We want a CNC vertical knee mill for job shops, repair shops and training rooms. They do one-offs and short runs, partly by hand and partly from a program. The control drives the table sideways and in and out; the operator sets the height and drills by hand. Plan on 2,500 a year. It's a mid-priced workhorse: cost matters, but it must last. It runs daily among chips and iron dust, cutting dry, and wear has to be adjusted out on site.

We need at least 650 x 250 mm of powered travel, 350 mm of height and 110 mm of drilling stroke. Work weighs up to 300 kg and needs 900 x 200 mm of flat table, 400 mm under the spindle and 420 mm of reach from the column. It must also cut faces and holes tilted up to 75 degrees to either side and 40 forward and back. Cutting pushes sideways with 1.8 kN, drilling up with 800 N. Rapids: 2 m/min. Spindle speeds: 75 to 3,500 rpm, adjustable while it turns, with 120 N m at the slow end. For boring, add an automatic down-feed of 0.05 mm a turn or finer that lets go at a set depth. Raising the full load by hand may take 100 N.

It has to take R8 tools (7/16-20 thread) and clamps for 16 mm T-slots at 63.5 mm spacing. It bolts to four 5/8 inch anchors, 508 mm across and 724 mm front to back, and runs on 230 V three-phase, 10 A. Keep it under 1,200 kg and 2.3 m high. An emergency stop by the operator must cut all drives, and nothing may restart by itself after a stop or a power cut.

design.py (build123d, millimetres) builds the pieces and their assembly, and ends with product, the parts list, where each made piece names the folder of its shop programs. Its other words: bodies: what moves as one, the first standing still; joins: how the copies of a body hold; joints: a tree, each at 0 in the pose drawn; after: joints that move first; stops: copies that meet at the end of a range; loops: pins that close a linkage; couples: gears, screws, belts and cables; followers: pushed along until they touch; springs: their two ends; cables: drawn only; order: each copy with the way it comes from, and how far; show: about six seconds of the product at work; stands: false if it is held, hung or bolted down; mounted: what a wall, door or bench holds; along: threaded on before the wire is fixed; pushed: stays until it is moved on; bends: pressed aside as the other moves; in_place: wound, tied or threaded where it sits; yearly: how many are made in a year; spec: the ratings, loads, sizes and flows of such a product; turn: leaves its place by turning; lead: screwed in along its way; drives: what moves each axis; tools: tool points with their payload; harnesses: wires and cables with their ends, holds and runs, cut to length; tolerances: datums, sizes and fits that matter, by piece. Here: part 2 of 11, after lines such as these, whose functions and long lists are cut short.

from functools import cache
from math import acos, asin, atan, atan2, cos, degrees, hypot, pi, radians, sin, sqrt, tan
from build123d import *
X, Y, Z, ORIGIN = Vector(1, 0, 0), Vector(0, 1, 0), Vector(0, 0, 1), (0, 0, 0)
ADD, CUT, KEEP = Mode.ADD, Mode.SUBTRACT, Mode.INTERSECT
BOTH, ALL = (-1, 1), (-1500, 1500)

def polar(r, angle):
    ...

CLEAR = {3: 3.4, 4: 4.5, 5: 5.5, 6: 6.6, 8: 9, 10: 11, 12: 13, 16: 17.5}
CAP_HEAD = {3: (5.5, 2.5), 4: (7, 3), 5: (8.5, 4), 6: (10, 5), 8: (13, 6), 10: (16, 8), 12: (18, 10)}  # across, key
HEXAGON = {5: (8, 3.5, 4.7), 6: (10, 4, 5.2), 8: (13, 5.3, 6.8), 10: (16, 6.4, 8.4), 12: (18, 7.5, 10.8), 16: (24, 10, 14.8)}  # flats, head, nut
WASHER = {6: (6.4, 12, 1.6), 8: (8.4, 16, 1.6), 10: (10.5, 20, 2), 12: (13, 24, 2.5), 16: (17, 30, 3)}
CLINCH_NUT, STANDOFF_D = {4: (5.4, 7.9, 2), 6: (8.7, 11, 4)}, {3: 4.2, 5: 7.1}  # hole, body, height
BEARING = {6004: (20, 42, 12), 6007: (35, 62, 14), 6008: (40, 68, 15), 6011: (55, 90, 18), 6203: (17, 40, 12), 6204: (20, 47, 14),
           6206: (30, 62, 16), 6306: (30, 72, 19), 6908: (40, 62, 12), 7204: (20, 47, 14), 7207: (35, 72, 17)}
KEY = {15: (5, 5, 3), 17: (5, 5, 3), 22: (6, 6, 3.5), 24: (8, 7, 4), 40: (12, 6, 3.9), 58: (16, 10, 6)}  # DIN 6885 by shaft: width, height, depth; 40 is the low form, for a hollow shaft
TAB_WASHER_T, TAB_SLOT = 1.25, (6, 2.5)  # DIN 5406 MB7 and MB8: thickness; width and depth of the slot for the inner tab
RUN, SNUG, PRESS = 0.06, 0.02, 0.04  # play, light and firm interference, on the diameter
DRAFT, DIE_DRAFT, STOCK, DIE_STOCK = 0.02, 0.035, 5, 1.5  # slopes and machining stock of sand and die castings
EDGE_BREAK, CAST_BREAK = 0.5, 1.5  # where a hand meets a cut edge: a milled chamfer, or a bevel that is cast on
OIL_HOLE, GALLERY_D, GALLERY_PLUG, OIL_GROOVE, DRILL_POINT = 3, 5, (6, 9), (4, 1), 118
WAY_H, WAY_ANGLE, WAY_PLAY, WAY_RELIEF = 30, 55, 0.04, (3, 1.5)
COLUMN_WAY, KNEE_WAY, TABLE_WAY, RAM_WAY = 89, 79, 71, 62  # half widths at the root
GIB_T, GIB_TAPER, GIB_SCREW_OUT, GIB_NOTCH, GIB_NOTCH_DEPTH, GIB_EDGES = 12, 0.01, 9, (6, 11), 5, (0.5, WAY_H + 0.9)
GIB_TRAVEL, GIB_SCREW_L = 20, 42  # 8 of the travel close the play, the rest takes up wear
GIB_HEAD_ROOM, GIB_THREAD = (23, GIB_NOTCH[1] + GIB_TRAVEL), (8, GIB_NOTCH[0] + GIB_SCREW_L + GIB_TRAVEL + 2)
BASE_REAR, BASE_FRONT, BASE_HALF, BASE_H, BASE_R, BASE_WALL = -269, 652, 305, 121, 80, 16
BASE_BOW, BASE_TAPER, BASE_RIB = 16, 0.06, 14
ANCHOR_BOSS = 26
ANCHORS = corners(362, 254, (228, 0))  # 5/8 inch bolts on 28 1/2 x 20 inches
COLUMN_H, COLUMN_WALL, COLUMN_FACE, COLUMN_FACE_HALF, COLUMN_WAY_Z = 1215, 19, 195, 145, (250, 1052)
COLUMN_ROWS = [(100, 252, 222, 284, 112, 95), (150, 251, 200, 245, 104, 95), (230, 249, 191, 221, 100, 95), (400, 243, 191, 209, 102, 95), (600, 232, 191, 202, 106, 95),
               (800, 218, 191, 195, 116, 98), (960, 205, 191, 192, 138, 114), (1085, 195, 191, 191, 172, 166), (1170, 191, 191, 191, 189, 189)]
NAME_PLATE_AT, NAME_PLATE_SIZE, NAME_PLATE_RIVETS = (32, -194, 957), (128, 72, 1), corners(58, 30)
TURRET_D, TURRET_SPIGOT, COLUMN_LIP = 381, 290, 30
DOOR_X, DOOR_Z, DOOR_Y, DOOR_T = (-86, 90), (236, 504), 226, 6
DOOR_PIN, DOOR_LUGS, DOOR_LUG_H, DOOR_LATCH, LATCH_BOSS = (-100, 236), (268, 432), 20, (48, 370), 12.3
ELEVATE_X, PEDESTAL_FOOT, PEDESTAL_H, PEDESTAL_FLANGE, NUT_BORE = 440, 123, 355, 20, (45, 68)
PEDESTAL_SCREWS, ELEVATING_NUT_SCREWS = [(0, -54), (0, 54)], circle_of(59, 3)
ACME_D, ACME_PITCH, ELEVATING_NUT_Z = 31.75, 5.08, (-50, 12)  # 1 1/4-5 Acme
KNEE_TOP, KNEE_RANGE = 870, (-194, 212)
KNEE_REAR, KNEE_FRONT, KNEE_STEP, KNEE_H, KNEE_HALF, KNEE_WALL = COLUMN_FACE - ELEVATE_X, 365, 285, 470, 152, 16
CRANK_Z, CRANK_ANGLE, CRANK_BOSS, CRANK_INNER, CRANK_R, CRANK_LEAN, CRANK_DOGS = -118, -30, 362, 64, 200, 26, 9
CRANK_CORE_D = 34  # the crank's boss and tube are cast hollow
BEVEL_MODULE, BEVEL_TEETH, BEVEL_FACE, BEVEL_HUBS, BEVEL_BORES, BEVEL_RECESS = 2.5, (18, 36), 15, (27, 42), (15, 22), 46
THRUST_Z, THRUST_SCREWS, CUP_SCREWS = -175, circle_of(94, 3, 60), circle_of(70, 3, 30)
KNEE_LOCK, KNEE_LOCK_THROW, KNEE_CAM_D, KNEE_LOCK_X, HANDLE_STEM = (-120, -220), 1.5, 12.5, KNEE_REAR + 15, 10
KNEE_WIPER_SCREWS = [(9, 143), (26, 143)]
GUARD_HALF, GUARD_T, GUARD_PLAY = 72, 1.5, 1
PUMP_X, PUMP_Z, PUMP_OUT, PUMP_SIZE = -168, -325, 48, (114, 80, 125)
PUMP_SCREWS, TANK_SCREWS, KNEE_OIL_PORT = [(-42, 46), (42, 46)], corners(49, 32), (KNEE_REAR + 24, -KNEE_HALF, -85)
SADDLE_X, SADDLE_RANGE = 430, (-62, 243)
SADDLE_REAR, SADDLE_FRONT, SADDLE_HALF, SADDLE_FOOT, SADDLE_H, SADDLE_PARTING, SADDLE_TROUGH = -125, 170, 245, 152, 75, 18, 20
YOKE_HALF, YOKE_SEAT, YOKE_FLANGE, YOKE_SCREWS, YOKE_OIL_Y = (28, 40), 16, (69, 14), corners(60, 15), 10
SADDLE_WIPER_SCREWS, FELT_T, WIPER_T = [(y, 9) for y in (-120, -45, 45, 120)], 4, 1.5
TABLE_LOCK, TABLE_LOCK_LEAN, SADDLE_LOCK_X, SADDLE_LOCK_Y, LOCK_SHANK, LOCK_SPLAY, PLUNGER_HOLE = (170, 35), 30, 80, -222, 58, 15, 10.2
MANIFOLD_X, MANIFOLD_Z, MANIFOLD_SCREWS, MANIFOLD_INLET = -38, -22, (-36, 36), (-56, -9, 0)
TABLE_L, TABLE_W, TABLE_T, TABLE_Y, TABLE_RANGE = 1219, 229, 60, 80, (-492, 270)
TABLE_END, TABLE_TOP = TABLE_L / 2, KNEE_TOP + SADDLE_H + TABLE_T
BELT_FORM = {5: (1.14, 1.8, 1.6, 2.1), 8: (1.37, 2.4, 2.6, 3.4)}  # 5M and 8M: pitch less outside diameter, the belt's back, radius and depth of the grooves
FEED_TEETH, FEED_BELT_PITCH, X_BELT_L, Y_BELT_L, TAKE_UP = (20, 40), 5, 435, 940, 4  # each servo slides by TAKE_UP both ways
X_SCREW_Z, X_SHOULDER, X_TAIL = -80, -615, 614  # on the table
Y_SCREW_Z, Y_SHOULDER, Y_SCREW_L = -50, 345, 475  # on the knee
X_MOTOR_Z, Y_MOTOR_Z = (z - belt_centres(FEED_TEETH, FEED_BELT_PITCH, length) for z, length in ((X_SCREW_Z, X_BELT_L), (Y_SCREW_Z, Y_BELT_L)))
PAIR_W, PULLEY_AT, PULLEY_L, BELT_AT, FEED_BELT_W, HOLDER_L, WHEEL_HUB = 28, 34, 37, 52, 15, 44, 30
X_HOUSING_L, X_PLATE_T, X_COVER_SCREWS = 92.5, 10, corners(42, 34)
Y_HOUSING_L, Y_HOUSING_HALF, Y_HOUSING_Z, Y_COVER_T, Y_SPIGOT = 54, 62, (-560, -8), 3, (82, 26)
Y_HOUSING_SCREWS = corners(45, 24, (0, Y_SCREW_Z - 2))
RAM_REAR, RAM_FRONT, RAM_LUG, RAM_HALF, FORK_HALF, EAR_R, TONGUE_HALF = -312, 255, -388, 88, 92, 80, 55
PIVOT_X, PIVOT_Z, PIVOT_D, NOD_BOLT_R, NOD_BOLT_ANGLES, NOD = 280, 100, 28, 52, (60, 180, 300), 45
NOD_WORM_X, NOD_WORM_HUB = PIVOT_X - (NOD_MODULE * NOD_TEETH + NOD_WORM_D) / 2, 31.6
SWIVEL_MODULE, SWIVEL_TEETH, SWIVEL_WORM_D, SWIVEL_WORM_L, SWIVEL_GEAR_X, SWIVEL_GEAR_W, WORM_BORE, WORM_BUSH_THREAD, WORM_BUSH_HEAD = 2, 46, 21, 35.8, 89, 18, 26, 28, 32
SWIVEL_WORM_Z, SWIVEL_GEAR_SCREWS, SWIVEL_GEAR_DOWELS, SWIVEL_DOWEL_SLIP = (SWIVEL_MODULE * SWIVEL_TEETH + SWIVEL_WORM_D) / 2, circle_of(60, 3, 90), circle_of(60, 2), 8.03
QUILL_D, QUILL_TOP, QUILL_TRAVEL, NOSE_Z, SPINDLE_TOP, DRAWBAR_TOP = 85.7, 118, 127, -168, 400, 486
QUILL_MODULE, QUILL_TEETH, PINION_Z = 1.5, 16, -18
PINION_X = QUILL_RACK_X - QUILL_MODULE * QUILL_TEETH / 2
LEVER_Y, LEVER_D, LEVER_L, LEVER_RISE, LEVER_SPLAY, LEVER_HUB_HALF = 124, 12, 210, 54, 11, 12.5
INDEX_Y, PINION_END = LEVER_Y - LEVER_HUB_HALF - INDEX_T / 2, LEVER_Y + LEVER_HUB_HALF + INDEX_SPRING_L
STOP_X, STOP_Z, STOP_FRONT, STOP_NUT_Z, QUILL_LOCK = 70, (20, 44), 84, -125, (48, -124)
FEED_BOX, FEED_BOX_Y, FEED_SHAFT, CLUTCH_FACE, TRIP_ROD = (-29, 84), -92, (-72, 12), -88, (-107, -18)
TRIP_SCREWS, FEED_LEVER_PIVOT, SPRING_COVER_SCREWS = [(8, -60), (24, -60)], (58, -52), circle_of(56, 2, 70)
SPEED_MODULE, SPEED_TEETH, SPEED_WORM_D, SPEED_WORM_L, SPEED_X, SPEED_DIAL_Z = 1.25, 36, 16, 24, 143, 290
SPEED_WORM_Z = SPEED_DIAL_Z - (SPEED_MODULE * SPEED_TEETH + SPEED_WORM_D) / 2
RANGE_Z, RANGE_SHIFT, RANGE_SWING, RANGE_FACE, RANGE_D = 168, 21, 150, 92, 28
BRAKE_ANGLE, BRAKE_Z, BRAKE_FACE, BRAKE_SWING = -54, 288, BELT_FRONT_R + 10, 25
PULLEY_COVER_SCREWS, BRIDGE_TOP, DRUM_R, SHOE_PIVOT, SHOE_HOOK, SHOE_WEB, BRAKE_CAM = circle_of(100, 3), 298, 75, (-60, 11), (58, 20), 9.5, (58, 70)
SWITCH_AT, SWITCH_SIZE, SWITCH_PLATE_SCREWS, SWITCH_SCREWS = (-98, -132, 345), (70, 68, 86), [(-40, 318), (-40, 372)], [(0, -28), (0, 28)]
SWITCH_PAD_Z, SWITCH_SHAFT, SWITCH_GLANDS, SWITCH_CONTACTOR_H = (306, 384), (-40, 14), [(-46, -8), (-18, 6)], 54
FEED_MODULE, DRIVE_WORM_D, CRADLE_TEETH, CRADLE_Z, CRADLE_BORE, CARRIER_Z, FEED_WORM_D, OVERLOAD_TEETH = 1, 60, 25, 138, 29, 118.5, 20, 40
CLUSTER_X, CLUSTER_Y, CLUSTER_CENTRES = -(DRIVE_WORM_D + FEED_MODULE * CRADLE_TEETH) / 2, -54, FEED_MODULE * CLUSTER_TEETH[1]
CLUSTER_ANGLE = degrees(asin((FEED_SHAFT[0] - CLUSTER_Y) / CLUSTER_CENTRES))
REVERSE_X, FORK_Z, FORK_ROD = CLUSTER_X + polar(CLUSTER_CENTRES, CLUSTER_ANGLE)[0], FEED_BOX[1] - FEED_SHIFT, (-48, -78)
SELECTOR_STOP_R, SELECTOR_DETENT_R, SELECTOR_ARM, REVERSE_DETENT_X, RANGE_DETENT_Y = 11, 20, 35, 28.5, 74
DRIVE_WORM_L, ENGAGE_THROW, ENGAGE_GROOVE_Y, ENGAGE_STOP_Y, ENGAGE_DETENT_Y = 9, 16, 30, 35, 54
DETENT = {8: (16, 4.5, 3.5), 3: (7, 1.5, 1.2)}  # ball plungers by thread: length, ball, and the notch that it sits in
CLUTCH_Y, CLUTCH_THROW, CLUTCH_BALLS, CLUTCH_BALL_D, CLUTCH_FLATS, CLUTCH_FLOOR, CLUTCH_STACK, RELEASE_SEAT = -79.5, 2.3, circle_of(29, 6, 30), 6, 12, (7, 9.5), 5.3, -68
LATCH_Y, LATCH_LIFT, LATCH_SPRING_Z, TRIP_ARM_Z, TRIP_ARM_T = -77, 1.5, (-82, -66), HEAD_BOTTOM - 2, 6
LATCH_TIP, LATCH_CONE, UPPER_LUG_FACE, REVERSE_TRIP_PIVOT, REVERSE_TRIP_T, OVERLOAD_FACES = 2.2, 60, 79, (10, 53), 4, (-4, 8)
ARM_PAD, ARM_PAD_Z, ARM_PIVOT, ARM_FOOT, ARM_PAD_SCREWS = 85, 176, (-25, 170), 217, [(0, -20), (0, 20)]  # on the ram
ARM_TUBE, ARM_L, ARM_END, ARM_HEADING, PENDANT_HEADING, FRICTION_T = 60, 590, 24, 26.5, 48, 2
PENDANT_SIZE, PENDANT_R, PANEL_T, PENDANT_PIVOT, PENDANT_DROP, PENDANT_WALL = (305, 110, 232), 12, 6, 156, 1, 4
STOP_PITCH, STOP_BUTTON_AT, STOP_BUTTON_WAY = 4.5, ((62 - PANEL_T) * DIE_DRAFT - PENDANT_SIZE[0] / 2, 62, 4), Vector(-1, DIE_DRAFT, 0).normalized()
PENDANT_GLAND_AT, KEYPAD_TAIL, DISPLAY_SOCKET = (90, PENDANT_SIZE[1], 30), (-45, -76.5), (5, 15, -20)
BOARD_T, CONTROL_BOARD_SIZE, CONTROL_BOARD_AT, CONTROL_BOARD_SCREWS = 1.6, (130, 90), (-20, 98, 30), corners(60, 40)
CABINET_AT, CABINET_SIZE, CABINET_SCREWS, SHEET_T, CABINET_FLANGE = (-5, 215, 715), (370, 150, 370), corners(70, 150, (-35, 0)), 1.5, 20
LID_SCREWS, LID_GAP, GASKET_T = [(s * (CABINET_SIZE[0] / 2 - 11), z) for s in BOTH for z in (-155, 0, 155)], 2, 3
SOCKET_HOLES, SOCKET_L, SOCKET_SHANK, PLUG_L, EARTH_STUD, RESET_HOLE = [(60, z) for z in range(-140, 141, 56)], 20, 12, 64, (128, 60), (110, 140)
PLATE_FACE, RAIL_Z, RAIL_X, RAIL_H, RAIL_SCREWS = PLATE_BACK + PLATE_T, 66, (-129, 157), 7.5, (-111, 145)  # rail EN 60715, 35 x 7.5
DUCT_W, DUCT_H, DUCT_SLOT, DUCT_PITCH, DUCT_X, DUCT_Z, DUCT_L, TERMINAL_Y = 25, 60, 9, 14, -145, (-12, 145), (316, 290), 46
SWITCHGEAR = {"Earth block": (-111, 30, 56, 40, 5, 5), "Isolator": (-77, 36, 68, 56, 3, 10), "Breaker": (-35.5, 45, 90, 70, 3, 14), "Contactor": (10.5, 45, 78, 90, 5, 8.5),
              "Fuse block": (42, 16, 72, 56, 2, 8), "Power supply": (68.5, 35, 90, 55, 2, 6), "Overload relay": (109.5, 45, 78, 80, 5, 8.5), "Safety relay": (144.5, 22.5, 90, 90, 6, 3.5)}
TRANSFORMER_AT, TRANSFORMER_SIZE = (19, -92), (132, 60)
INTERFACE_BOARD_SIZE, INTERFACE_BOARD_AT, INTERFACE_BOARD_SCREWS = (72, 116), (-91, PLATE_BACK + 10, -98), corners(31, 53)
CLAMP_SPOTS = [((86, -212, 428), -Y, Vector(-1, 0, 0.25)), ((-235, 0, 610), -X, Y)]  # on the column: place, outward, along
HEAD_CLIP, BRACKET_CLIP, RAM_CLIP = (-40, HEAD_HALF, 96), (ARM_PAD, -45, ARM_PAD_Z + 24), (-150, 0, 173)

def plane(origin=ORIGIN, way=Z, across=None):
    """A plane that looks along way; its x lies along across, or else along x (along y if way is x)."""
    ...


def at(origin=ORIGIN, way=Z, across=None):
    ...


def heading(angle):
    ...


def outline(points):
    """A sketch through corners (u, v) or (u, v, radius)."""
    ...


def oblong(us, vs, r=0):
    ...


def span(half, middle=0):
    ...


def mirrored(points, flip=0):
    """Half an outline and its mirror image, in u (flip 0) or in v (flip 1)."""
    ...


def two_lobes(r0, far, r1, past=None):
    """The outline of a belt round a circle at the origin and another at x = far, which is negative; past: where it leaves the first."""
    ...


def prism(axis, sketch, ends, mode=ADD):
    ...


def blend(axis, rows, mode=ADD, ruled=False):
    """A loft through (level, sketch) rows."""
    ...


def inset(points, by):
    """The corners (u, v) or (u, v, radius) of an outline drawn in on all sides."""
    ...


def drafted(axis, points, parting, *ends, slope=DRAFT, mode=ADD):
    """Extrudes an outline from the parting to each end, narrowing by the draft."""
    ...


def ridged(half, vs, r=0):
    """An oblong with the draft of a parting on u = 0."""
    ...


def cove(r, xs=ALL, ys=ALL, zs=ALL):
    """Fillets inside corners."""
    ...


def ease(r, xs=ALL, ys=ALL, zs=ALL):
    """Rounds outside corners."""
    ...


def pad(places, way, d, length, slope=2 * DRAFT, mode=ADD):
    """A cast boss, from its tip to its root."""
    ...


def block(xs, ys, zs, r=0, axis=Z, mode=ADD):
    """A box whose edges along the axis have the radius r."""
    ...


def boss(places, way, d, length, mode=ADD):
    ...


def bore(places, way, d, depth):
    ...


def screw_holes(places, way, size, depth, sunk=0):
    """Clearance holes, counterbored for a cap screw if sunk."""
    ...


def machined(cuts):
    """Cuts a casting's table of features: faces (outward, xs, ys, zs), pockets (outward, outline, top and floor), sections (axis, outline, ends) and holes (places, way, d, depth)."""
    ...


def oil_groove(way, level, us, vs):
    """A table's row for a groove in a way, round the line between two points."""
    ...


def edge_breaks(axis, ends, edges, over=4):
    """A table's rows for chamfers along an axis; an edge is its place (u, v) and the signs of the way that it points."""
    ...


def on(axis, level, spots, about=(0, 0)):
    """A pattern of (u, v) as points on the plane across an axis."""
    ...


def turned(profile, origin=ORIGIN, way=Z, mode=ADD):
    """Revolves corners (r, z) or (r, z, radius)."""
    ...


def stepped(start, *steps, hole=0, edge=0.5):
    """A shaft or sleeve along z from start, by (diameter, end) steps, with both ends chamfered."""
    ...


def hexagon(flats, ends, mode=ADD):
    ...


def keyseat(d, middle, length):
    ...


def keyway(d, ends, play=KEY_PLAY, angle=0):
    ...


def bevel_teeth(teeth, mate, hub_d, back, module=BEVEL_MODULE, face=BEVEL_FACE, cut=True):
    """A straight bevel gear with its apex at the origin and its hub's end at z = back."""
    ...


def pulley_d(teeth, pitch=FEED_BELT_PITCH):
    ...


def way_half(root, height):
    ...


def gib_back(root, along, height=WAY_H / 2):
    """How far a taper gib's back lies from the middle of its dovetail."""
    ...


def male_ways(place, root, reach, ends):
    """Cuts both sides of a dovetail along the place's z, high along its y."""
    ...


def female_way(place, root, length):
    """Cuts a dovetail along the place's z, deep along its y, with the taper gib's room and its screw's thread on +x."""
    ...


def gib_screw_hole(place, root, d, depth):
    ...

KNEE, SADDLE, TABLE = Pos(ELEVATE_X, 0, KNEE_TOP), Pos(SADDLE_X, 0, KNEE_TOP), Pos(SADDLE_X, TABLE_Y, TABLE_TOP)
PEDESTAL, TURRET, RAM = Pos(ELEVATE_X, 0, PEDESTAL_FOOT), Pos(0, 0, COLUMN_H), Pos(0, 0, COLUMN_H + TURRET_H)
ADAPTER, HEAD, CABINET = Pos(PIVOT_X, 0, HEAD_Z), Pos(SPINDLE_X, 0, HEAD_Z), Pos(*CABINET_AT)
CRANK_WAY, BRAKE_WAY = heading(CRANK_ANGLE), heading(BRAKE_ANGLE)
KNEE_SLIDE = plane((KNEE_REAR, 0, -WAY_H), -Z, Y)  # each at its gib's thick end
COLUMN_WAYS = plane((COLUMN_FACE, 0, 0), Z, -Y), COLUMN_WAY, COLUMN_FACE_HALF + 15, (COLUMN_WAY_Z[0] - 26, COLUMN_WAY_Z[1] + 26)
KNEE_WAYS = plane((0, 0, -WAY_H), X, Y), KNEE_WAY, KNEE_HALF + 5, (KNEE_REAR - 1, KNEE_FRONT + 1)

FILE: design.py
TABLE_WAYS = plane((0, 0, -TABLE_T), Y, X), TABLE_WAY, TABLE_W / 2 + 5, span(TABLE_END + 1)
RAM_WAYS = plane(ORIGIN, X, -Y), RAM_WAY, FORK_HALF + 5, (RAM_REAR, PIVOT_X)
X_DRIVE, X_IDLE = TABLE * at((0, X_SHOULDER, X_SCREW_Z), -Y), TABLE * at((0, X_TAIL, X_SCREW_Z), Y)
Y_DRIVE = KNEE * at((Y_SHOULDER, 0, Y_SCREW_Z), X)
X_FACE = -TABLE_END - X_HOUSING_L - X_PLATE_T
X_SERVO, Y_SERVO = TABLE * at((0, X_FACE, X_MOTOR_Z), Y, -X), KNEE * at((KNEE_FRONT, 0, Y_MOTOR_Z), X)
X_NUT_Z = SADDLE_H + TABLE_T + X_SCREW_Z
X_NUT, Y_NUT = SADDLE * at((0, -YOKE_HALF[0], X_NUT_Z), -Y), SADDLE * at((YOKE_HALF[0], 0, Y_SCREW_Z), X)
PUMP = KNEE * Pos(PUMP_X, -KNEE_HALF - PUMP_OUT, PUMP_Z)
MANIFOLD, OIL_ELBOW = SADDLE * Pos(MANIFOLD_X, -SADDLE_FOOT, MANIFOLD_Z), KNEE * at(KNEE_OIL_PORT, -Y, -Z)
PINION = HEAD * at((PINION_X, 0, PINION_Z), Y)
LEVER_HUB = PINION * Pos(0, 0, LEVER_Y) * Rot(Z=-LEVER_RISE)
LEVER_WAY = Vector(cos(radians(LEVER_SPLAY)), 0, sin(radians(LEVER_SPLAY)))  # in the hub
BRAKE = HEAD * at(BRAKE_WAY * BRAKE_FACE + Z * BRAKE_Z, BRAKE_WAY, -Z)
SHOES = HEAD * Rot(Z=BRAKE_ANGLE) * Pos(Z=BRIDGE_TOP)
SHOE_PIVOTS, SHOE_HOOKS = [SHOES * Pos(SHOE_PIVOT[0], s * SHOE_PIVOT[1], 0) for s in BOTH], [SHOES * Pos(SHOE_HOOK[0], s * SHOE_HOOK[1], SHOE_WEB) for s in BOTH]
CRADLE, CLUSTER = HEAD * at((CLUSTER_X, 0, CRADLE_Z), Y), HEAD * Pos(CLUSTER_X, CLUSTER_Y, FORK_Z) * Rot(Z=CLUSTER_ANGLE)
FEED_SPINDLE, FEED_AXIS = HEAD * Pos(REVERSE_X, FEED_SHAFT[0], 0), HEAD * at((0, *FEED_SHAFT), X, -Z)
REVERSERS = [FEED_SPINDLE * at((0, 0, FEED_SHAFT[1]), X * s, Z) for s in BOTH]
ARM = RAM * Pos(*ARM_PIVOT, ARM_FOOT + FRICTION_T) * Rot(Z=ARM_HEADING)
CLEVIS = ARM * Pos(ARM_L, 0, 0) * Rot(Z=PENDANT_HEADING - ARM_HEADING)
PENDANT = CLEVIS * Pos(0, -PENDANT_PIVOT, -PENDANT_DROP)
PANEL = PENDANT * at(ORIGIN, -Y)
LATCH = at((DOOR_LATCH[0], DOOR_Y + DOOR_T, DOOR_LATCH[1]), Y)
TABLE_LOCK_Z, LOCK_HANDLE_WAY = SADDLE_H - WAY_H / 2, Vector(cos(radians(LOCK_SPLAY)), 0, sin(radians(LOCK_SPLAY)))
SADDLE_BOLT = SADDLE * at((SADDLE_LOCK_X, SADDLE_LOCK_Y, -WAY_H / 2), -Y, -Z)
TABLE_BOLT = SADDLE * at((*TABLE_LOCK, TABLE_LOCK_Z), X) * Rot(Z=-TABLE_LOCK_LEAN)
NOD_WORM, SWIVEL_WORM = RAM * Pos(NOD_WORM_X, 0, PIVOT_Z), ADAPTER * at((SWIVEL_GEAR_X, 0, SWIVEL_WORM_Z), Y, Z)
SPINDLE, QUILL_BOLT = HEAD * Pos(Z=NOSE_Z), HEAD * at((QUILL_LOCK[0], 0, QUILL_LOCK[1]), Y)
FEED_COVER = HEAD * at((FEED_BOX[0], FEED_BOX_Y, FEED_BOX[1]), -Y)
FEED_LEVER, CLUTCH = HEAD * at((FEED_LEVER_PIVOT[0], TRIP_ROD[0], FEED_LEVER_PIVOT[1]), -Z), HEAD * at((PINION_X, CLUTCH_Y, PINION_Z), -Y)
TRIP_SHAFT, TRIP_PLUNGER = HEAD * at((FEED_LEVER_PIVOT[0], 0, FEED_LEVER_PIVOT[1]), Y, -Z), HEAD * Pos(FEED_LEVER_PIVOT[0], LATCH_Y, 0)
REVERSE_TRIP, INDEX_HUB = HEAD * at((UPPER_LUG_FACE + 0.1, *REVERSE_TRIP_PIVOT), X), LEVER_HUB * Pos(Z=INDEX_Y - LEVER_Y)
RANGE_SHAFT, RANGE_WAY = HEAD * at((0, 0, RANGE_Z), Y), heading(90 - RANGE_SWING / 2)
DETENTS = {"reverse": FEED_AXIS * at((2.5, 0, REVERSE_DETENT_X), X), "selector": FEED_COVER * Pos(-SELECTOR_DETENT_R, 0, 10),
           "engage": CRADLE * at((-(CRADLE_BORE - RUN) / 2, 0, ENGAGE_DETENT_Y), -X), "range": RANGE_SHAFT * at((-(RANGE_D - RUN) / 2, 0, RANGE_DETENT_Y), -X)}
SPEED_DRUM, SPEED_WORM = HEAD * at((SPEED_X, 0, SPEED_DIAL_Z), X), HEAD * at((SPEED_X, 0, SPEED_WORM_Z), Y, Z)
SWITCH_HANDLE = HEAD * Pos(*SWITCH_AT) * at((SWITCH_SIZE[0] / 2, *SWITCH_SHAFT), X)
SWITCH_PORTS = [HEAD * Pos(*SWITCH_AT) * at(s, -X) for s in on(X, -SWITCH_SIZE[0] / 2 - 20, SWITCH_GLANDS)]
X_PULLEY, Y_PULLEY = X_SHOULDER - BELT_AT - X_FACE, Y_SHOULDER + BELT_AT - KNEE_FRONT  # from the servo's face
PENDANT_GLAND, CLAMPS = PENDANT * at(PENDANT_GLAND_AT, Y), [at(*spot) for spot in CLAMP_SPOTS]
CLIPS = [HEAD * at(HEAD_CLIP, Y, -X), RAM * at(BRACKET_CLIP, Z, -X), RAM * at(RAM_CLIP, Z, Y)]
SOCKETS = {name: CABINET * at(s, -X) for name, s in zip(("x servo", "y servo", "spindle", "supply", "pendant", "scale"), on(X, -CABINET_SIZE[0] / 2, SOCKET_HOLES))}
PENDANT_OUT, PENDANT_RIGHT = heading(PENDANT_HEADING - 90), heading(PENDANT_HEADING)
STOP_BUTTON, CONTROL_BOARD, INTERFACE_BOARD = PENDANT * at(STOP_BUTTON_AT, STOP_BUTTON_WAY, Z), PENDANT * at(CONTROL_BOARD_AT, -Y), CABINET * at(INTERFACE_BOARD_AT, Y)
LID, EARTHING = CABINET * Pos(Y=CABINET_SIZE[1] + LID_GAP), CABINET * at((CABINET_SIZE[0] / 2, *EARTH_STUD), -X)
RAIL, TRANSFORMER = CABINET * Pos(0, PLATE_FACE + RAIL_H, RAIL_Z), CABINET * at((TRANSFORMER_AT[0], PLATE_FACE, TRANSFORMER_AT[1]), Y)
ON_RAIL = {name: RAIL * Pos(X=row[0]) for name, row in SWITCHGEAR.items()}
WINDING_ENDS, EARTH_RING = [TRANSFORMER * Pos(*polar(TRANSFORMER_SIZE[0] / 2, a), 26) for a in span(25, -90)], (EARTHING * Pos(Z=SHEET_T + 4.7)).position
TIE_MOUNTS = [CABINET * at(s, X, Z) for s in on(X, SHEET_T - CABINET_SIZE[0] / 2, [(88, 0), (110, 40)])]
DUCTS = [CABINET * at((DUCT_X, PLATE_FACE, 0), Y, Z), *(CABINET * at((DUCT_X + (DUCT_W + DUCT_L[1] + 1) / 2, PLATE_FACE, z), Y) for z in DUCT_Z)]
MAIN_SWITCH = LID * at((SWITCHGEAR["Isolator"][0], SHEET_T, RAIL_Z), Y)
RESET_BUTTON = CABINET * at((CABINET_SIZE[0] / 2, *RESET_HOLE), X)


# ---------------------------------------------------------------- Standard parts


@cache
def cap_screw(d, length):
    with BuildPart() as p:
        stepped(-length, (d, 0), (CAP_HEAD[d][0], d))
        hexagon(CAP_HEAD[d][1], (0.45 * d, d), CUT)
    return p.part


@cache
def button_screw(d, length):
    with BuildPart() as p:
        r, h = {3: 2.85, 4: 3.8, 5: 4.75, 6: 5.25, 8: 7}[d], 0.55 * d
        turned([(0, -length), (d / 2, -length), (d / 2, 0), (r, 0), (r, 0.15 * h), (0.9 * r, 0.4 * h), (0.42 * r, h), (0, h)])
        hexagon(0.6 * d, (0.4 * h, h), CUT)
    return p.part


@cache
def hex_bolt(d, length):
    with BuildPart() as p:
        boss(ORIGIN, -Z, d, length)
        hexagon(HEXAGON[d][0], (0, HEXAGON[d][1]))
    return p.part


@cache
def set_screw(d, length):
    with BuildPart() as p:
        stepped(-length, (d, 0), edge=0.4)
        hexagon(d / 2, (-0.6 * d, 0), CUT)
    return p.part


@cache
def hex_nut(d, height=None):
    with BuildPart() as p:
        hexagon(HEXAGON[d][0], (0, height or HEXAGON[d][2]))
        bore(ORIGIN, Z, d, 2 * d)
    return p.part


@cache
def ring(hole, outside, height):
    with BuildPart() as p:
        stepped(0, (outside, height), hole=hole, edge=0)
    return p.part


@cache
def dowel(d, length):
    with BuildPart() as p:
        stepped(0, (d, length), edge=d / 10)
    return p.part


@cache
def grooved_stud(d, length):
    """ISO 8746"""
    with BuildPart() as p:
        turned([(0, -length), (0.4 * d, -length), (d / 2, 1 - length), (d / 2, 0), (0.9 * d, 0), (0.9 * d, 0.6 * d, 0.55 * d), (0, 0.6 * d)])
    return p.part


def coil(wire, outside, ends, turns):
    """Winds wire round z, from +x."""
    length = ends[1] - ends[0]
    turn = Edge.make_helix(length / turns, length, (outside - wire) / 2, (0, 0, ends[0]))
    add(Solid.sweep(Face(Wire.make_circle(wire / 2, Plane(turn @ 0, z_dir=turn % 0))), turn, is_frenet=True))


def compression_spring(wire, outside, length, turns):
    """As fitted, with ground ends."""
    with BuildPart() as p:
        coil(wire, outside, (0, length), turns)
        block(span(outside), span(outside), (0, length), mode=KEEP)
    return p.part


def tension_spring(wire, outside, length, turns):
    """As fitted, from the middle of one eye to the middle of the other."""
    with BuildPart() as p:
        coil(wire, outside, (wire, length - wire), turns)
        with Locations(*[at((0, 0, z), Y) for z in (0, length)]):
            Torus((outside - wire) / 2, wire / 2)
    return p.part


def disc_springs(hole, outside, thickness, count, length):
    """A stack in series, as fitted."""
    each = length / count
    with BuildPart() as p:
        for k in range(count):
            low, high = k * each, (k + 1) * each
            disc = [(hole / 2, low), (hole / 2 + 0.3, low), (outside / 2, high - thickness), (outside / 2, high), (outside / 2 - 0.3, high), (hole / 2, low + thickness)]
            turned([(r, low + high - z if k % 2 else z) for r, z in disc])
    return p.part


@cache
def clinch_nut(d):
    hole, body, height = CLINCH_NUT[d]
    with BuildPart() as p:
        stepped(-0.9, (hole, 0), (body, height), hole=d, edge=0)
    return p.part


def standoff(d, length):
    return ring(d, STANDOFF_D[d], length)


def washer(d):
    return ring(*WASHER[d])


def inner_ring(number):
    hole, outside, width = BEARING[number]
    return ring(hole, hole + 0.32 * (outside - hole), width)


def outer_ring(number):
    hole, outside, width = BEARING[number]
    return ring(hole + 0.32 * (outside - hole) + 0.1, outside, width)


@cache
def slotted_nut(d, outside, height):
    with BuildPart() as p:
        stepped(0, (outside, height), hole=d)
        with PolarLocations(outside / 2, 4):
            Box(4, 5, 3 * height, mode=CUT)
    return p.part


def tab_washer(d, outside, nut_d):
    """DIN 5406: the inner tab lies in the shaft's slot on +x, and an outer one is bent up into a slot of the nut."""
    (width, depth), t = TAB_SLOT, TAB_WASHER_T
    with BuildPart() as p:
        stepped(0, (nut_d - 8, t), hole=d, edge=0)
        block((d / 2 - depth + 0.2, d / 2 + 1), span(width / 2 - 0.05), (0, t))
        for k in range(1, 13):
            prism(Z, Rot(Z=360 * k / 13) * outline(oblong((d / 2 + 2, outside / 2 - 0.2), span(2.4))), (0, t))
        prism(Y, [(d / 2 + 2, 0), (nut_d / 2 - 2 + t, 0, t), (nut_d / 2 - 2 + t, 5), (nut_d / 2 - 2, 5), (nut_d / 2 - 2, t), (d / 2 + 2, t)], span(2.4))
    return p.part


def tab_slot(d, ends):
    width, depth = TAB_SLOT
    block((d / 2 - depth, d), span(width / 2), ends, width / 2, X, CUT)


@cache
def key(d, length):
    """A parallel key as it lies in a shaft of that size along z."""
    width, height, depth = KEY[d]
    with BuildPart() as p:
        block((d / 2 - depth, d / 2 - depth + height), span(width / 2), span(length / 2), width / 2, X)
    return p.part


@cache
def ball_knob(d, thread):
    """DIN 319; the stem ends at the origin and comes from -z."""
    with BuildPart() as p:
        Sphere(d / 2)
        block(span(d), span(d), (-d, -0.42 * d), mode=CUT)
        bore((0, 0, 2), -Z, thread, d)
    return p.part


@cache
def ball_plunger(d):
    """The body; the origin lies on the face that its ball runs on."""
    length, ball, _ = DETENT[d]
    with BuildPart() as p:
        stepped(0.1, (d, length + 0.1), edge=d / 10)
        bore(ORIGIN, Z, ball + 0.05, 1.2 * ball)
        hexagon(d / 2, (length - 0.6 * d, length + 1), CUT)
    return p.part


@cache
def ball(d):
    with BuildPart() as p:
        Sphere(d / 2)
    return p.part


def plunger_ball(d):
    _, size, notch = DETENT[d]
    return Pos(Z=sqrt(size ** 2 - notch ** 2) / 2) * ball(size)


@cache
def retaining_ring(groove, outside, thickness=1):
    with BuildPart() as p:
        stepped(0, (outside, thickness), hole=groove, edge=0)
        block((0, outside), span(1), (0, thickness), mode=CUT)
    return p.part


def toothed_belt(teeth, distance, width, pitch=FEED_BELT_PITCH):
    """Its back, round a pulley at the origin and another on -x."""
    back, (r0, r1) = BELT_FORM[pitch][1], (pulley_d(z, pitch) / 2 for z in teeth)
    with BuildPart() as p:
        prism(Z, two_lobes(r0 + back, -distance, r1 + back), span(width / 2))
        prism(Z, two_lobes(r0, -distance, r1), span(width / 2), CUT)
    return p.part


# ---------------------------------------------------------------- Column


def column_section(rear, front, half, rear_r, front_r, wall=0):
    lean = half * DRAFT
    side = [(front - lean, half, front_r - lean), (lean - rear, half, rear_r - lean)]
    return inset([(front, 0), *side, (-rear, 0), *((x, -y, r) for x, y, r in reversed(side))], wall)


def base_section(z, wall=0):
    side = [(BASE_FRONT - BASE_HALF / 3 * DRAFT, BASE_HALF / 3, 3000), (BASE_FRONT - BASE_BOW, BASE_HALF + 3, BASE_R), (BASE_REAR + BASE_HALF * DRAFT, BASE_HALF + 3, BASE_R)]
    return inset([(BASE_FRONT, 0), *side, (BASE_REAR, 0), *((x, -y, r) for x, y, r in reversed(side))], wall + z * BASE_TAPER)


def column_form():
    """The outside as cast, parted on y = 0."""
    face, tip, bar = COLUMN_FACE + STOCK, COLUMN_FACE + WAY_H + STOCK + 1, way_half(COLUMN_WAY, WAY_H) + 3
    rim = TURRET_D / 2 - CAST_BREAK
    with BuildPart() as p:
        blend(Z, [(z, column_section(*row)) for z, *row in COLUMN_ROWS])
        # Base
        prism(X, ridged(2 * BASE_HALF, (-STOCK - 4, BASE_H)), ALL)
        cove(40)
        blend(Z, [(z, base_section(min(z, 2 * BASE_H))) for z in (-20, 2 * BASE_H, COLUMN_H)], KEEP, True)
        ease(15, zs=span(40, BASE_H))
        # Block and bar for the knee's ways
        prism(X, ridged(COLUMN_FACE_HALF, COLUMN_WAY_Z, 8), (60, tip + 10))
        cove(25, zs=COLUMN_WAYS[3])
        flank = [(tip - bar * DRAFT, bar, 3), (face, bar, 5), (face - 1, bar + 50), (tip + 20, bar + 50)]
        prism(Z, [(tip, 0), *mirrored(flank, 1)], COLUMN_WAYS[3], CUT)
        # Neck
        prism(Z, column_section(*COLUMN_ROWS[-1][1:]), (COLUMN_ROWS[-1][0], COLUMN_H + 10))
        prism(X, [(0, COLUMN_H + 8), *mirrored([(200, COLUMN_H + 8 - 200 * DRAFT), (200, COLUMN_H + 20)])], ALL, CUT)
        turned([(rim, 10), (rim, 0.5), (rim + 8, -7.5), (rim + 8, 10)], (0, 0, COLUMN_H), mode=CUT)
        # Pads of the cabinet, door frame and hinge lugs
        pad([Vector(s) + Y * 3 for s in CABINET_PADS], -Y, 36, 40)
        drafted(Y, inset(oblong(DOOR_X, DOOR_Z, 24), -1), 170, DOOR_Y + 4)
        cove(5, ys=(170, DOOR_Y), zs=(DOOR_Z[0] - 10, COLUMN_H))
        for z in DOOR_LUGS:
            drafted(Y, oblong((DOOR_PIN[0] - 11, DOOR_X[0] - 3), (z - 1, z + DOOR_LUG_H + 4), 4), 180, DOOR_PIN[1] + 10)
        # Seats of the pedestal, the name plate and the cable clamps
        turned([(0, 6), (68, 4), (80, -6), (0, -6)], (ELEVATE_X, 0, PEDESTAL_FOOT))
        (x, y, z), (length, height, _) = NAME_PLATE_AT, NAME_PLATE_SIZE
        drafted(Y, inset(oblong(span(length / 2, x), span(height / 2, z), 4), -12), y + 12, y - 3, slope=1)
        for spot, out, _ in CLAMP_SPOTS:
            turned([(0, 4), (22, 3), (44, -16), (0, -16)], spot, out)
    return p.part


def column_core():
    """The hollow of column and base, with the openings at the top and for the door."""
    roof, neck = BASE_H - BASE_WALL - 4, COLUMN_ROWS[-1]
    with BuildPart() as base:
        blend(Z, [(z, base_section(z, BASE_WALL + 3)) for z in (-20, roof)], ruled=True)
        for x in (COLUMN_FACE + 25, ELEVATE_X - 86, ELEVATE_X + 86):
            block(span(BASE_RIB / 2, x), ALL, (20, BASE_H), 6, Y, CUT)
        pad((ELEVATE_X, 0, PEDESTAL_FOOT - 38), Z, 130, 30, mode=CUT)
        ease(5, zs=(0, BASE_H))
    with BuildPart() as p:
        blend(Z, [(z, column_section(*row, COLUMN_WALL)) for z, *row in COLUMN_ROWS])
        prism(Z, column_section(*neck[1:], COLUMN_WALL), (neck[0], COLUMN_H - COLUMN_LIP))
        ease(8, zs=(neck[0] + 1, COLUMN_H))
        add(base.part)
        # The wall stays even where the back meets the base, and behind the name plate's seat
        blend(Z, [(z, column_section(rear, 0, half, 70, 60, COLUMN_WALL)) for z, rear, half in ((roof - 1, 262, 262), (roof + 50, 249, 212))], ruled=True)
        (x, y, z), (length, height, _) = NAME_PLATE_AT, NAME_PLATE_SIZE
        drafted(Y, inset(oblong(span(length / 2, x), span(height / 2, z), 4), -14), y + COLUMN_WALL + 12, y + COLUMN_WALL - 3, slope=1)
        for x, y in ANCHORS:
            turned([(0, 0), (20, 0, 5), (30, 10, 10), (30, 130), (0, 130)], (x, y, BASE_H - ANCHOR_BOSS), Z, CUT)
        # The wall behind the ways is hollowed to freeze with the rest
        with BuildPart():
            drafted(X, oblong(span(COLUMN_WAY - 3), (COLUMN_WAY_Z[0] + 8, COLUMN_WAY_Z[1] - 8), 40), COLUMN_FACE - 45, COLUMN_FACE + 9, slope=0.25)
            ease(8, xs=span(1, COLUMN_FACE + 9))
        boss((0, 0, COLUMN_H + 20), -Z, TURRET_SPIGOT - 2 * STOCK, COLUMN_LIP + 22)
        prism(Y, [(*c[:2], 20) for c in inset(oblong(DOOR_X, DOOR_Z), 22)], (150, DOOR_Y + 10))
        with BuildPart():
            block((DOOR_LATCH[0], DOOR_X[1] - 6), (150, DOOR_Y - 7), span(42, DOOR_LATCH[1]))
            ease(3)
    return p.part


CABINET_PADS, RIVET_MOUTHS = on(Y, CABINET_AT[1], CABINET_SCREWS, CABINET_AT[::2]), on(Y, NAME_PLATE_AT[1], NAME_PLATE_RIVETS, NAME_PLATE_AT[::2])
COLUMN_CUTS = {
    "faces": [(-Z, ALL, ALL, (-50, 0)), (Z, ALL, ALL, (COLUMN_H, COLUMN_H + 50)), (X, (COLUMN_FACE + WAY_H, 300), ALL, (COLUMN_WAY_Z[0] - 10, COLUMN_H)),
              (Y, (DOOR_X[0] - 3, DOOR_X[1] + 10), (DOOR_Y, 300), (DOOR_Z[0] - 10, DOOR_Z[1] + 10)), (-Y, span(80, NAME_PLATE_AT[0]), (-300, NAME_PLATE_AT[1]), span(50, NAME_PLATE_AT[2]))],
    "sections": [(Z, mirrored([(COLUMN_FACE + WAY_H - 5, 54), (COLUMN_FACE + WAY_H + 5, 62)], 1), COLUMN_WAYS[3]),
                 *edge_breaks(Z, COLUMN_WAYS[3], [(COLUMN_FACE, s * COLUMN_FACE_HALF, 1, s) for s in BOTH])],
    "pockets": [(Y, oblong(span(22, DOOR_PIN[0]), (z + DOOR_LUG_H, z + 50), 8), (260, DOOR_Y - 4)) for z in DOOR_LUGS],
    "drilled": [(on(Z, BASE_H - 7, ANCHORS), -Z, CLEAR[16], 43), (RIVET_MOUTHS, Y, 3, 9)],
    "bored": [((0, 0, COLUMN_H), -Z, TURRET_SPIGOT, COLUMN_LIP + 1), ((ELEVATE_X, 0, PEDESTAL_FOOT + 10), -Z, 146, 10), ((ELEVATE_X, 0, PEDESTAL_FOOT), -Z, 46, 45),
              (on(Z, BASE_H + 60, ANCHORS), -Z, 36, 67), ([Vector(s) + Y * 5 for s in CABINET_PADS], -Y, 40, 5), *((Vector(spot) + out * 5, -out, 64, 5) for spot, out, _ in CLAMP_SPOTS)],
    "reamed": [([(*DOOR_PIN, z + DOOR_LUG_H) for z in DOOR_LUGS], -Z, 8, DOOR_LUG_H + 3)],
    "tapped": [(on(Z, PEDESTAL_FOOT, PEDESTAL_SCREWS, (ELEVATE_X, 0)), -Z, 10, 28), (CABINET_PADS, -Y, 8, 20), *((spot, -out, 6, 17) for spot, out, _ in CLAMP_SPOTS)],
}


def make_column():
    with BuildPart() as p:
        add(column_form())
        male_ways(*COLUMN_WAYS)
        machined(COLUMN_CUTS)
        add(column_core(), mode=CUT)
    return p.part


def make_name_plate():
    length, height, thickness = NAME_PLATE_SIZE
    with BuildPart() as p:
        block(span(length / 2), span(height / 2), (0, thickness), 3)
        screw_holes(on(Z, 0, NAME_PLATE_RIVETS), Z, 3, thickness)
    return p.part


DOOR_INSIDE, DOOR_KNUCKLES = DOOR_Y - DOOR_PIN[1], [(z + DOOR_LUG_H, z + DOOR_LUG_H + 22) for z in DOOR_LUGS]
DOOR_EYE = (DOOR_LATCH[0] - DOOR_PIN[0], DOOR_INSIDE + DOOR_T, DOOR_LATCH[1])


def door_form():
    """Origin on the hinge's axis, level with the floor; parted on the inside."""
    with BuildPart() as p:
        drafted(Y, oblong([x - DOOR_PIN[0] for x in DOOR_X], DOOR_Z, 24), DOOR_INSIDE, DOOR_INSIDE + DOOR_T, slope=DIE_DRAFT)
        fillet(p.edges().group_by(Axis.Y)[-1], 3)
        for low, high in DOOR_KNUCKLES:
            with BuildPart():
                drafted(Y, oblong((-8, 40), (low, high), 2), DOOR_INSIDE, 10, slope=DIE_DRAFT)
                prism(Z, [(-9, -12), (34, -12), (34, -5), (6, 9, 8), (-7.5, 9, 7)], ALL, KEEP)
        pad(Vector(DOOR_EYE) - Y * LATCH_BOSS, Y, 24, 8)
        cove(3, xs=span(20, DOOR_EYE[0]))
    return p.part


def make_column_door():
    with BuildPart() as p:
        add(door_form())
        bore((0, 0, DOOR_Z[0]), Z, 8.2, DOOR_Z[1] - DOOR_Z[0])
        bore(DOOR_EYE, -Y, 12, 20)
        bore(Vector(DOOR_EYE) - Y * LATCH_BOSS, -Y, 30, 5)
    return p.part


def make_latch_knob():
    with BuildPart() as p:
        turned([(0, -16), (5.95, -16), (5.95, 0.1), (10, 0.1), (10, 12), (19, 14, 2), (19, 26, 5), (0, 26)])
        for s in BOTH:
            block(span(8), (s * 4.5, s * 8), (-16, -13), mode=CUT)
        bore((0, 0, -16), Z, 5, 14)
    return p.part


def make_latch_cam():
    with BuildPart() as p:
        block((-10, 30), span(10), (0, 3), 8)
        block(span(6), span(4.55), (0, 3), 1, mode=CUT)
    return p.part


def pedestal_form():
    with BuildPart() as p:
        turned([(0, -6), (69, -6), (69, 70, 300), (40, 285, 300), (38, PEDESTAL_H + 6), (0, PEDESTAL_H + 6)])
        drafted(Y, oblong(span(80), (-5, PEDESTAL_H + 4)), 0, *span(70), mode=KEEP)
        for x, y in PEDESTAL_SCREWS:
            block(span(17, x), (y * 0.72, y * 2), (PEDESTAL_FLANGE, PEDESTAL_H - 20), 15, mode=CUT)
        cove(5)
    return p.part


def pedestal_core():
    with BuildPart() as p:
        turned([(0, -10), (26, -10), (26, PEDESTAL_H - 70), (19, PEDESTAL_H - 58), (19, PEDESTAL_H + 10), (0, PEDESTAL_H + 10)])
    return p.part


def make_pedestal():
    with BuildPart() as p:
        add(pedestal_form())
        add(pedestal_core(), mode=CUT)
        block(ALL, ALL, (0, PEDESTAL_H), mode=KEEP)
        bore((0, 0, PEDESTAL_H), -Z, *NUT_BORE)
        screw_holes(on(Z, 0, PEDESTAL_SCREWS), Z, 10, PEDESTAL_FLANGE)
        bore(on(Z, PEDESTAL_H, ELEVATING_NUT_SCREWS), -Z, 6, 20)
    return p.part


def make_elevating_nut():
    with BuildPart() as p:
        stepped(ELEVATING_NUT_Z[0], (NUT_BORE[0] - RUN, 0), (74, ELEVATING_NUT_Z[1]), hole=ACME_D)
        screw_holes(on(Z, ELEVATING_NUT_Z[1], ELEVATING_NUT_SCREWS), -Z, 6, 12, 6.5)
    return p.part


NUT_SEAT = PEDESTAL_FOOT + PEDESTAL_H - KNEE_TOP - THRUST_Z  # from the elevating screw's shoulder
ACME_Z = (NUT_SEAT + ELEVATING_NUT_Z[0] - KNEE_RANGE[1], NUT_SEAT + ELEVATING_NUT_Z[1] - KNEE_RANGE[0])
BEVEL_BACK, BEVEL_SEAT = CRANK_Z - THRUST_Z - BEARING[6306][2], 20  # from the apex
BEVEL_TOP, ACME_ROOT, ACME_RELIEF = CRANK_Z - THRUST_Z - BEVEL_SEAT, 26, 10
ELEVATING_KEY = (BEVEL_BORES[1], BEVEL_TOP - 9.5, 16)


def make_elevating_screw():
    with BuildPart() as p:
        stepped(ACME_Z[0], (ACME_D, ACME_Z[1] - ACME_RELIEF), (ACME_ROOT, ACME_Z[1]), (42, 0), (30, BEARING[6306][2] - 0.5), (BEVEL_BORES[1], BEVEL_TOP - 0.5), (12, BEVEL_TOP + 11))
        keyseat(*ELEVATING_KEY)
        bore((0, 0, ACME_Z[0]), Z, 8, 22)
    return p.part


def make_stop_washer():
    return ring(CLEAR[8], 42, 4)

# ---------------------------------------------------------------- Knee


def crank_spot(along, u=0, v=0):
    return plane((0, 0, CRANK_Z), CRANK_WAY, -Z).from_local_coords((u, v, along))


def knee_form():
    """The outside as cast, parted on y = 0."""
    rear, front, top = KNEE_REAR - STOCK - 2, KNEE_FRONT + STOCK + 2, STOCK + 2 - WAY_H
    sides = lambda less=0: mirrored([(x, less - y, r) for x, y, r in ((rear - 5, KNEE_HALF, 0), (-100, KNEE_HALF, 200), (70, 136, 200), (front + 1, 133, 0))], 1)
    with BuildPart() as p:
        drafted(Y, [(rear, top), (rear, -KNEE_H), (-125, -KNEE_H, 60), (KNEE_STEP, -243, 13), (KNEE_STEP, -198, 8), (front, -176, 26), (front, top)], 0, *span(KNEE_HALF + 1))
        prism(Z, sides(), ALL, KEEP)
        ease(8, xs=(KNEE_REAR, front), zs=(-KNEE_H, -WAY_H))
        prism(Z, mirrored([(rear - 5, -2 * KNEE_HALF), (KNEE_STEP, -KNEE_HALF), (front + 1, -129, 36)], 1), ALL, KEEP)
        blend(Z, [(z, sides(z + WAY_H + CAST_BREAK)) for z in (-KNEE_H - 1, top + 1)], KEEP, True)
        # Boss of the crank
        turned([(0, 150), (46, 150), (42, CRANK_BOSS + 4), (0, CRANK_BOSS + 4)], crank_spot(0), CRANK_WAY)
        cove(16)
        # Bar for the saddle's ways
        drafted(Y, oblong((KNEE_REAR + 38, front - 1), (-WAY_H, STOCK + 1)), 0, *span(way_half(KNEE_WAY, WAY_H) + 3))
        cove(4, xs=(0, KNEE_STEP))
    return p.part


KNEE_MOUTH, KNEE_THROAT = oblong((SADDLE_X - ELEVATE_X + SADDLE_RANGE[0] - 34, SADDLE_X - ELEVATE_X + SADDLE_RANGE[1] + 52), span(49), 8), 150


def knee_core():
    """The hollow, open to the yoke, the pedestal and the crank, round the bearing's shelf and the two shafts' tubes."""
    with BuildPart() as p:
        prism(Y, [(KNEE_REAR + 52, -46, 12), (KNEE_REAR + 52, KNEE_WALL + 2 - KNEE_H, 12), (-129, KNEE_WALL + 2 - KNEE_H, 44), (KNEE_STEP - 22, -234, 12), (KNEE_STEP - 22, -184, 8),
                  (KNEE_FRONT - 22, -164, 12), (KNEE_FRONT - 22, -46, 12)], span(118))
        block(span(62), ALL, (THRUST_Z - 4, THRUST_Z + 24), 4, Y, CUT)
        ease(8)
        boss(crank_spot(CRANK_INNER), CRANK_WAY, 58, CRANK_BOSS - CRANK_INNER, CUT)
        ease(4, ys=span(2, -118))
        with BuildPart():
            block((KNEE_REAR + 70, KNEE_FRONT - 22), span(58), (-70, -17), 10)
            ease(5)
        prism(Z, KNEE_MOUTH, (-30, 20))
        boss((0, 0, -KNEE_H), Z, KNEE_THROAT, 200)
        boss((KNEE_STEP, *KNEE_LOCK), -X, 36, KNEE_STEP - KNEE_REAR, CUT)
        ease(4, ys=span(20, KNEE_LOCK[0]), zs=span(20, KNEE_LOCK[1]))
        boss(crank_spot(CRANK_INNER - STOCK), CRANK_WAY, CRANK_CORE_D, CRANK_BOSS - CRANK_INNER + 2 * STOCK)
    return p.part


KNEE_OIL_Y, KNEE_GALLERY = span(136), (KNEE_REAR + 41, KNEE_HALF, KNEE_OIL_PORT[2])
KNEE_CUTS = {
    "faces": [(-X, (-400, KNEE_REAR), ALL, ALL), (X, (KNEE_FRONT, 500), ALL, ALL), (Z, ALL, ALL, (0, 50)), (Z, (-400, KNEE_REAR + 41), ALL, (-WAY_H, 50))],
    "sections": [(X, oblong(span(GUARD_HALF + 0.3), (-3 * GUARD_T, 5)), KNEE_WAYS[3]),
                 *edge_breaks(X, KNEE_WAYS[3], [(s * (GUARD_HALF + 0.3), 0, -s, 1) for s in BOTH], 1),
                 *edge_breaks(Z, (-KNEE_H, 0), [(KNEE_REAR, s * KNEE_HALF, -1, s) for s in BOTH])],
    "pockets": [oil_groove(-X, KNEE_REAR, (y, y), (-400, -60)) for y in KNEE_OIL_Y],
    "drilled": [(KNEE_OIL_PORT, Y, OIL_HOLE, 50), (KNEE_GALLERY, -Y, GALLERY_D, KNEE_HALF + KNEE_OIL_Y[1] + 2), ([(KNEE_REAR, y, KNEE_OIL_PORT[2]) for y in KNEE_OIL_Y], X, OIL_HOLE, 43),
                ((KNEE_STEP, *KNEE_LOCK), -X, 16, KNEE_STEP - KNEE_LOCK_X + 7)],
    "bored": [((0, 0, THRUST_Z - 10), Z, 112, 10), ((0, 0, THRUST_Z), Z, 62, 26), ((0, 0, THRUST_Z), Z, *BEARING[6306][1:]),
              (crank_spot(CRANK_BOSS + 80), -CRANK_WAY, 88, 80), (crank_spot(CRANK_BOSS), -CRANK_WAY, BEARING[6004][1], CRANK_BOSS - CRANK_INNER + 2), (crank_spot(CRANK_BOSS), -CRANK_WAY, *BEARING[6204][1:]),
              ((KNEE_FRONT, 0, Y_SCREW_Z), -X, Y_SPIGOT[0], 30), ((KNEE_LOCK_X, -KNEE_HALF, KNEE_LOCK[1]), Y, 20, 62), gib_screw_hole(KNEE_SLIDE, COLUMN_WAY, *GIB_HEAD_ROOM)],
    "tapped": [(on(Z, THRUST_Z, THRUST_SCREWS), Z, 6, 19), ([crank_spot(CRANK_BOSS, *s) for s in CUP_SCREWS], -CRANK_WAY, 5, 16), (on(X, KNEE_FRONT, Y_HOUSING_SCREWS), -X, 8, 28),
               ((KNEE_STEP - 12, -134, KNEE_LOCK[1]), Y, 6, 14), ([(KNEE_REAR + x, s * y, -WAY_H) for x, y in KNEE_WIPER_SCREWS for s in BOTH], -Z, 5, 15),
               (KNEE_OIL_PORT, Y, 8, 11, 1), (KNEE_GALLERY, -Y, *GALLERY_PLUG), (on(Y, -KNEE_HALF, PUMP_SCREWS, (PUMP_X, PUMP_Z)), Y, 6, 15)],
}


def make_knee():
    with BuildPart() as p:
        add(knee_form())
        add(knee_core(), mode=CUT)
        female_way(KNEE_SLIDE, COLUMN_WAY, KNEE_H - WAY_H)
        male_ways(*KNEE_WAYS)
        machined(KNEE_CUTS)
    return p.part


def taper_gib(root, length):
    """In its dovetail's frame: the thick end at z = 0, notched for the head of its screw."""
    back = lambda z, less=0: [(gib_back(root, z, h) - less, h) for h in GIB_EDGES]
    face = [(way_half(root, h) + WAY_PLAY, h) for h in reversed(GIB_EDGES)]
    with BuildPart() as p:
        blend(Z, [(z, back(z) + face) for z in (1, length - GIB_TRAVEL)], ruled=True)
        prism(Z, back(0, GIB_NOTCH_DEPTH) + back(0, -5)[::-1], GIB_NOTCH, CUT)
    return p.part


def make_knee_gib():
    return taper_gib(COLUMN_WAY, KNEE_H - WAY_H)


@cache
def make_gib_screw():
    head = GIB_NOTCH[1] - GIB_NOTCH[0] - 0.1
    with BuildPart() as p:
        stepped(0, (22, head), (8, GIB_SCREW_L))
        block(span(11), span(0.75), (0, 2), mode=CUT)
    return p.part


def knee_wiper(thickness, gap):
    with BuildPart() as p:
        prism(Z, [(gap, way_half(COLUMN_WAY, gap) + 2 * gap), (34, way_half(COLUMN_WAY, 34) + 2 * gap), (34, KNEE_HALF - 2, 3), (gap, KNEE_HALF - 2)], span(thickness / 2))
        screw_holes(on(Z, -thickness, KNEE_WIPER_SCREWS), Z, 5, 2 * thickness)
    return p.part


def make_knee_felt():
    return knee_wiper(FELT_T, 0)


def make_knee_wiper_plate():
    return knee_wiper(WIPER_T, 0.5)


def make_thrust_retainer():
    with BuildPart() as p:
        stepped(0, (108, 6), hole=62)
        screw_holes(on(Z, 0, THRUST_SCREWS), Z, 6, 6)
    return p.part


def make_bevel_gear(cut=True):
    with BuildPart() as p:
        bevel_teeth(*BEVEL_TEETH[::-1], BEVEL_HUBS[1], BEVEL_BACK, cut=cut)
        bore(ORIGIN, Z, BEVEL_RECESS, BEVEL_SEAT)
        bore(ORIGIN, Z, BEVEL_BORES[1], BEVEL_BACK)
        keyway(BEVEL_BORES[1], (0, BEVEL_BACK))
    return p.part


PINION_SCREW = (-BEVEL_HUBS[0] / 2, 0, CRANK_INNER - 8)


def make_bevel_pinion(cut=True):
    with BuildPart() as p:
        bevel_teeth(*BEVEL_TEETH, BEVEL_HUBS[0], CRANK_INNER, cut=cut)
        bore(ORIGIN, Z, BEVEL_BORES[0], CRANK_INNER)
        keyway(BEVEL_BORES[0], (0, CRANK_INNER))
        bore(PINION_SCREW, X, 6, BEVEL_HUBS[0] / 2)
    return p.part


CRANK_DIAL = CRANK_BOSS + 4
CRANK_CLUTCH = CRANK_DIAL + HOLDER_L
CRANK_HUB, CRANK_END, CRANK_PULL, CLUTCH_SCREW = CRANK_CLUTCH + 22, CRANK_CLUTCH + 62, 8, (19, 0, 11)
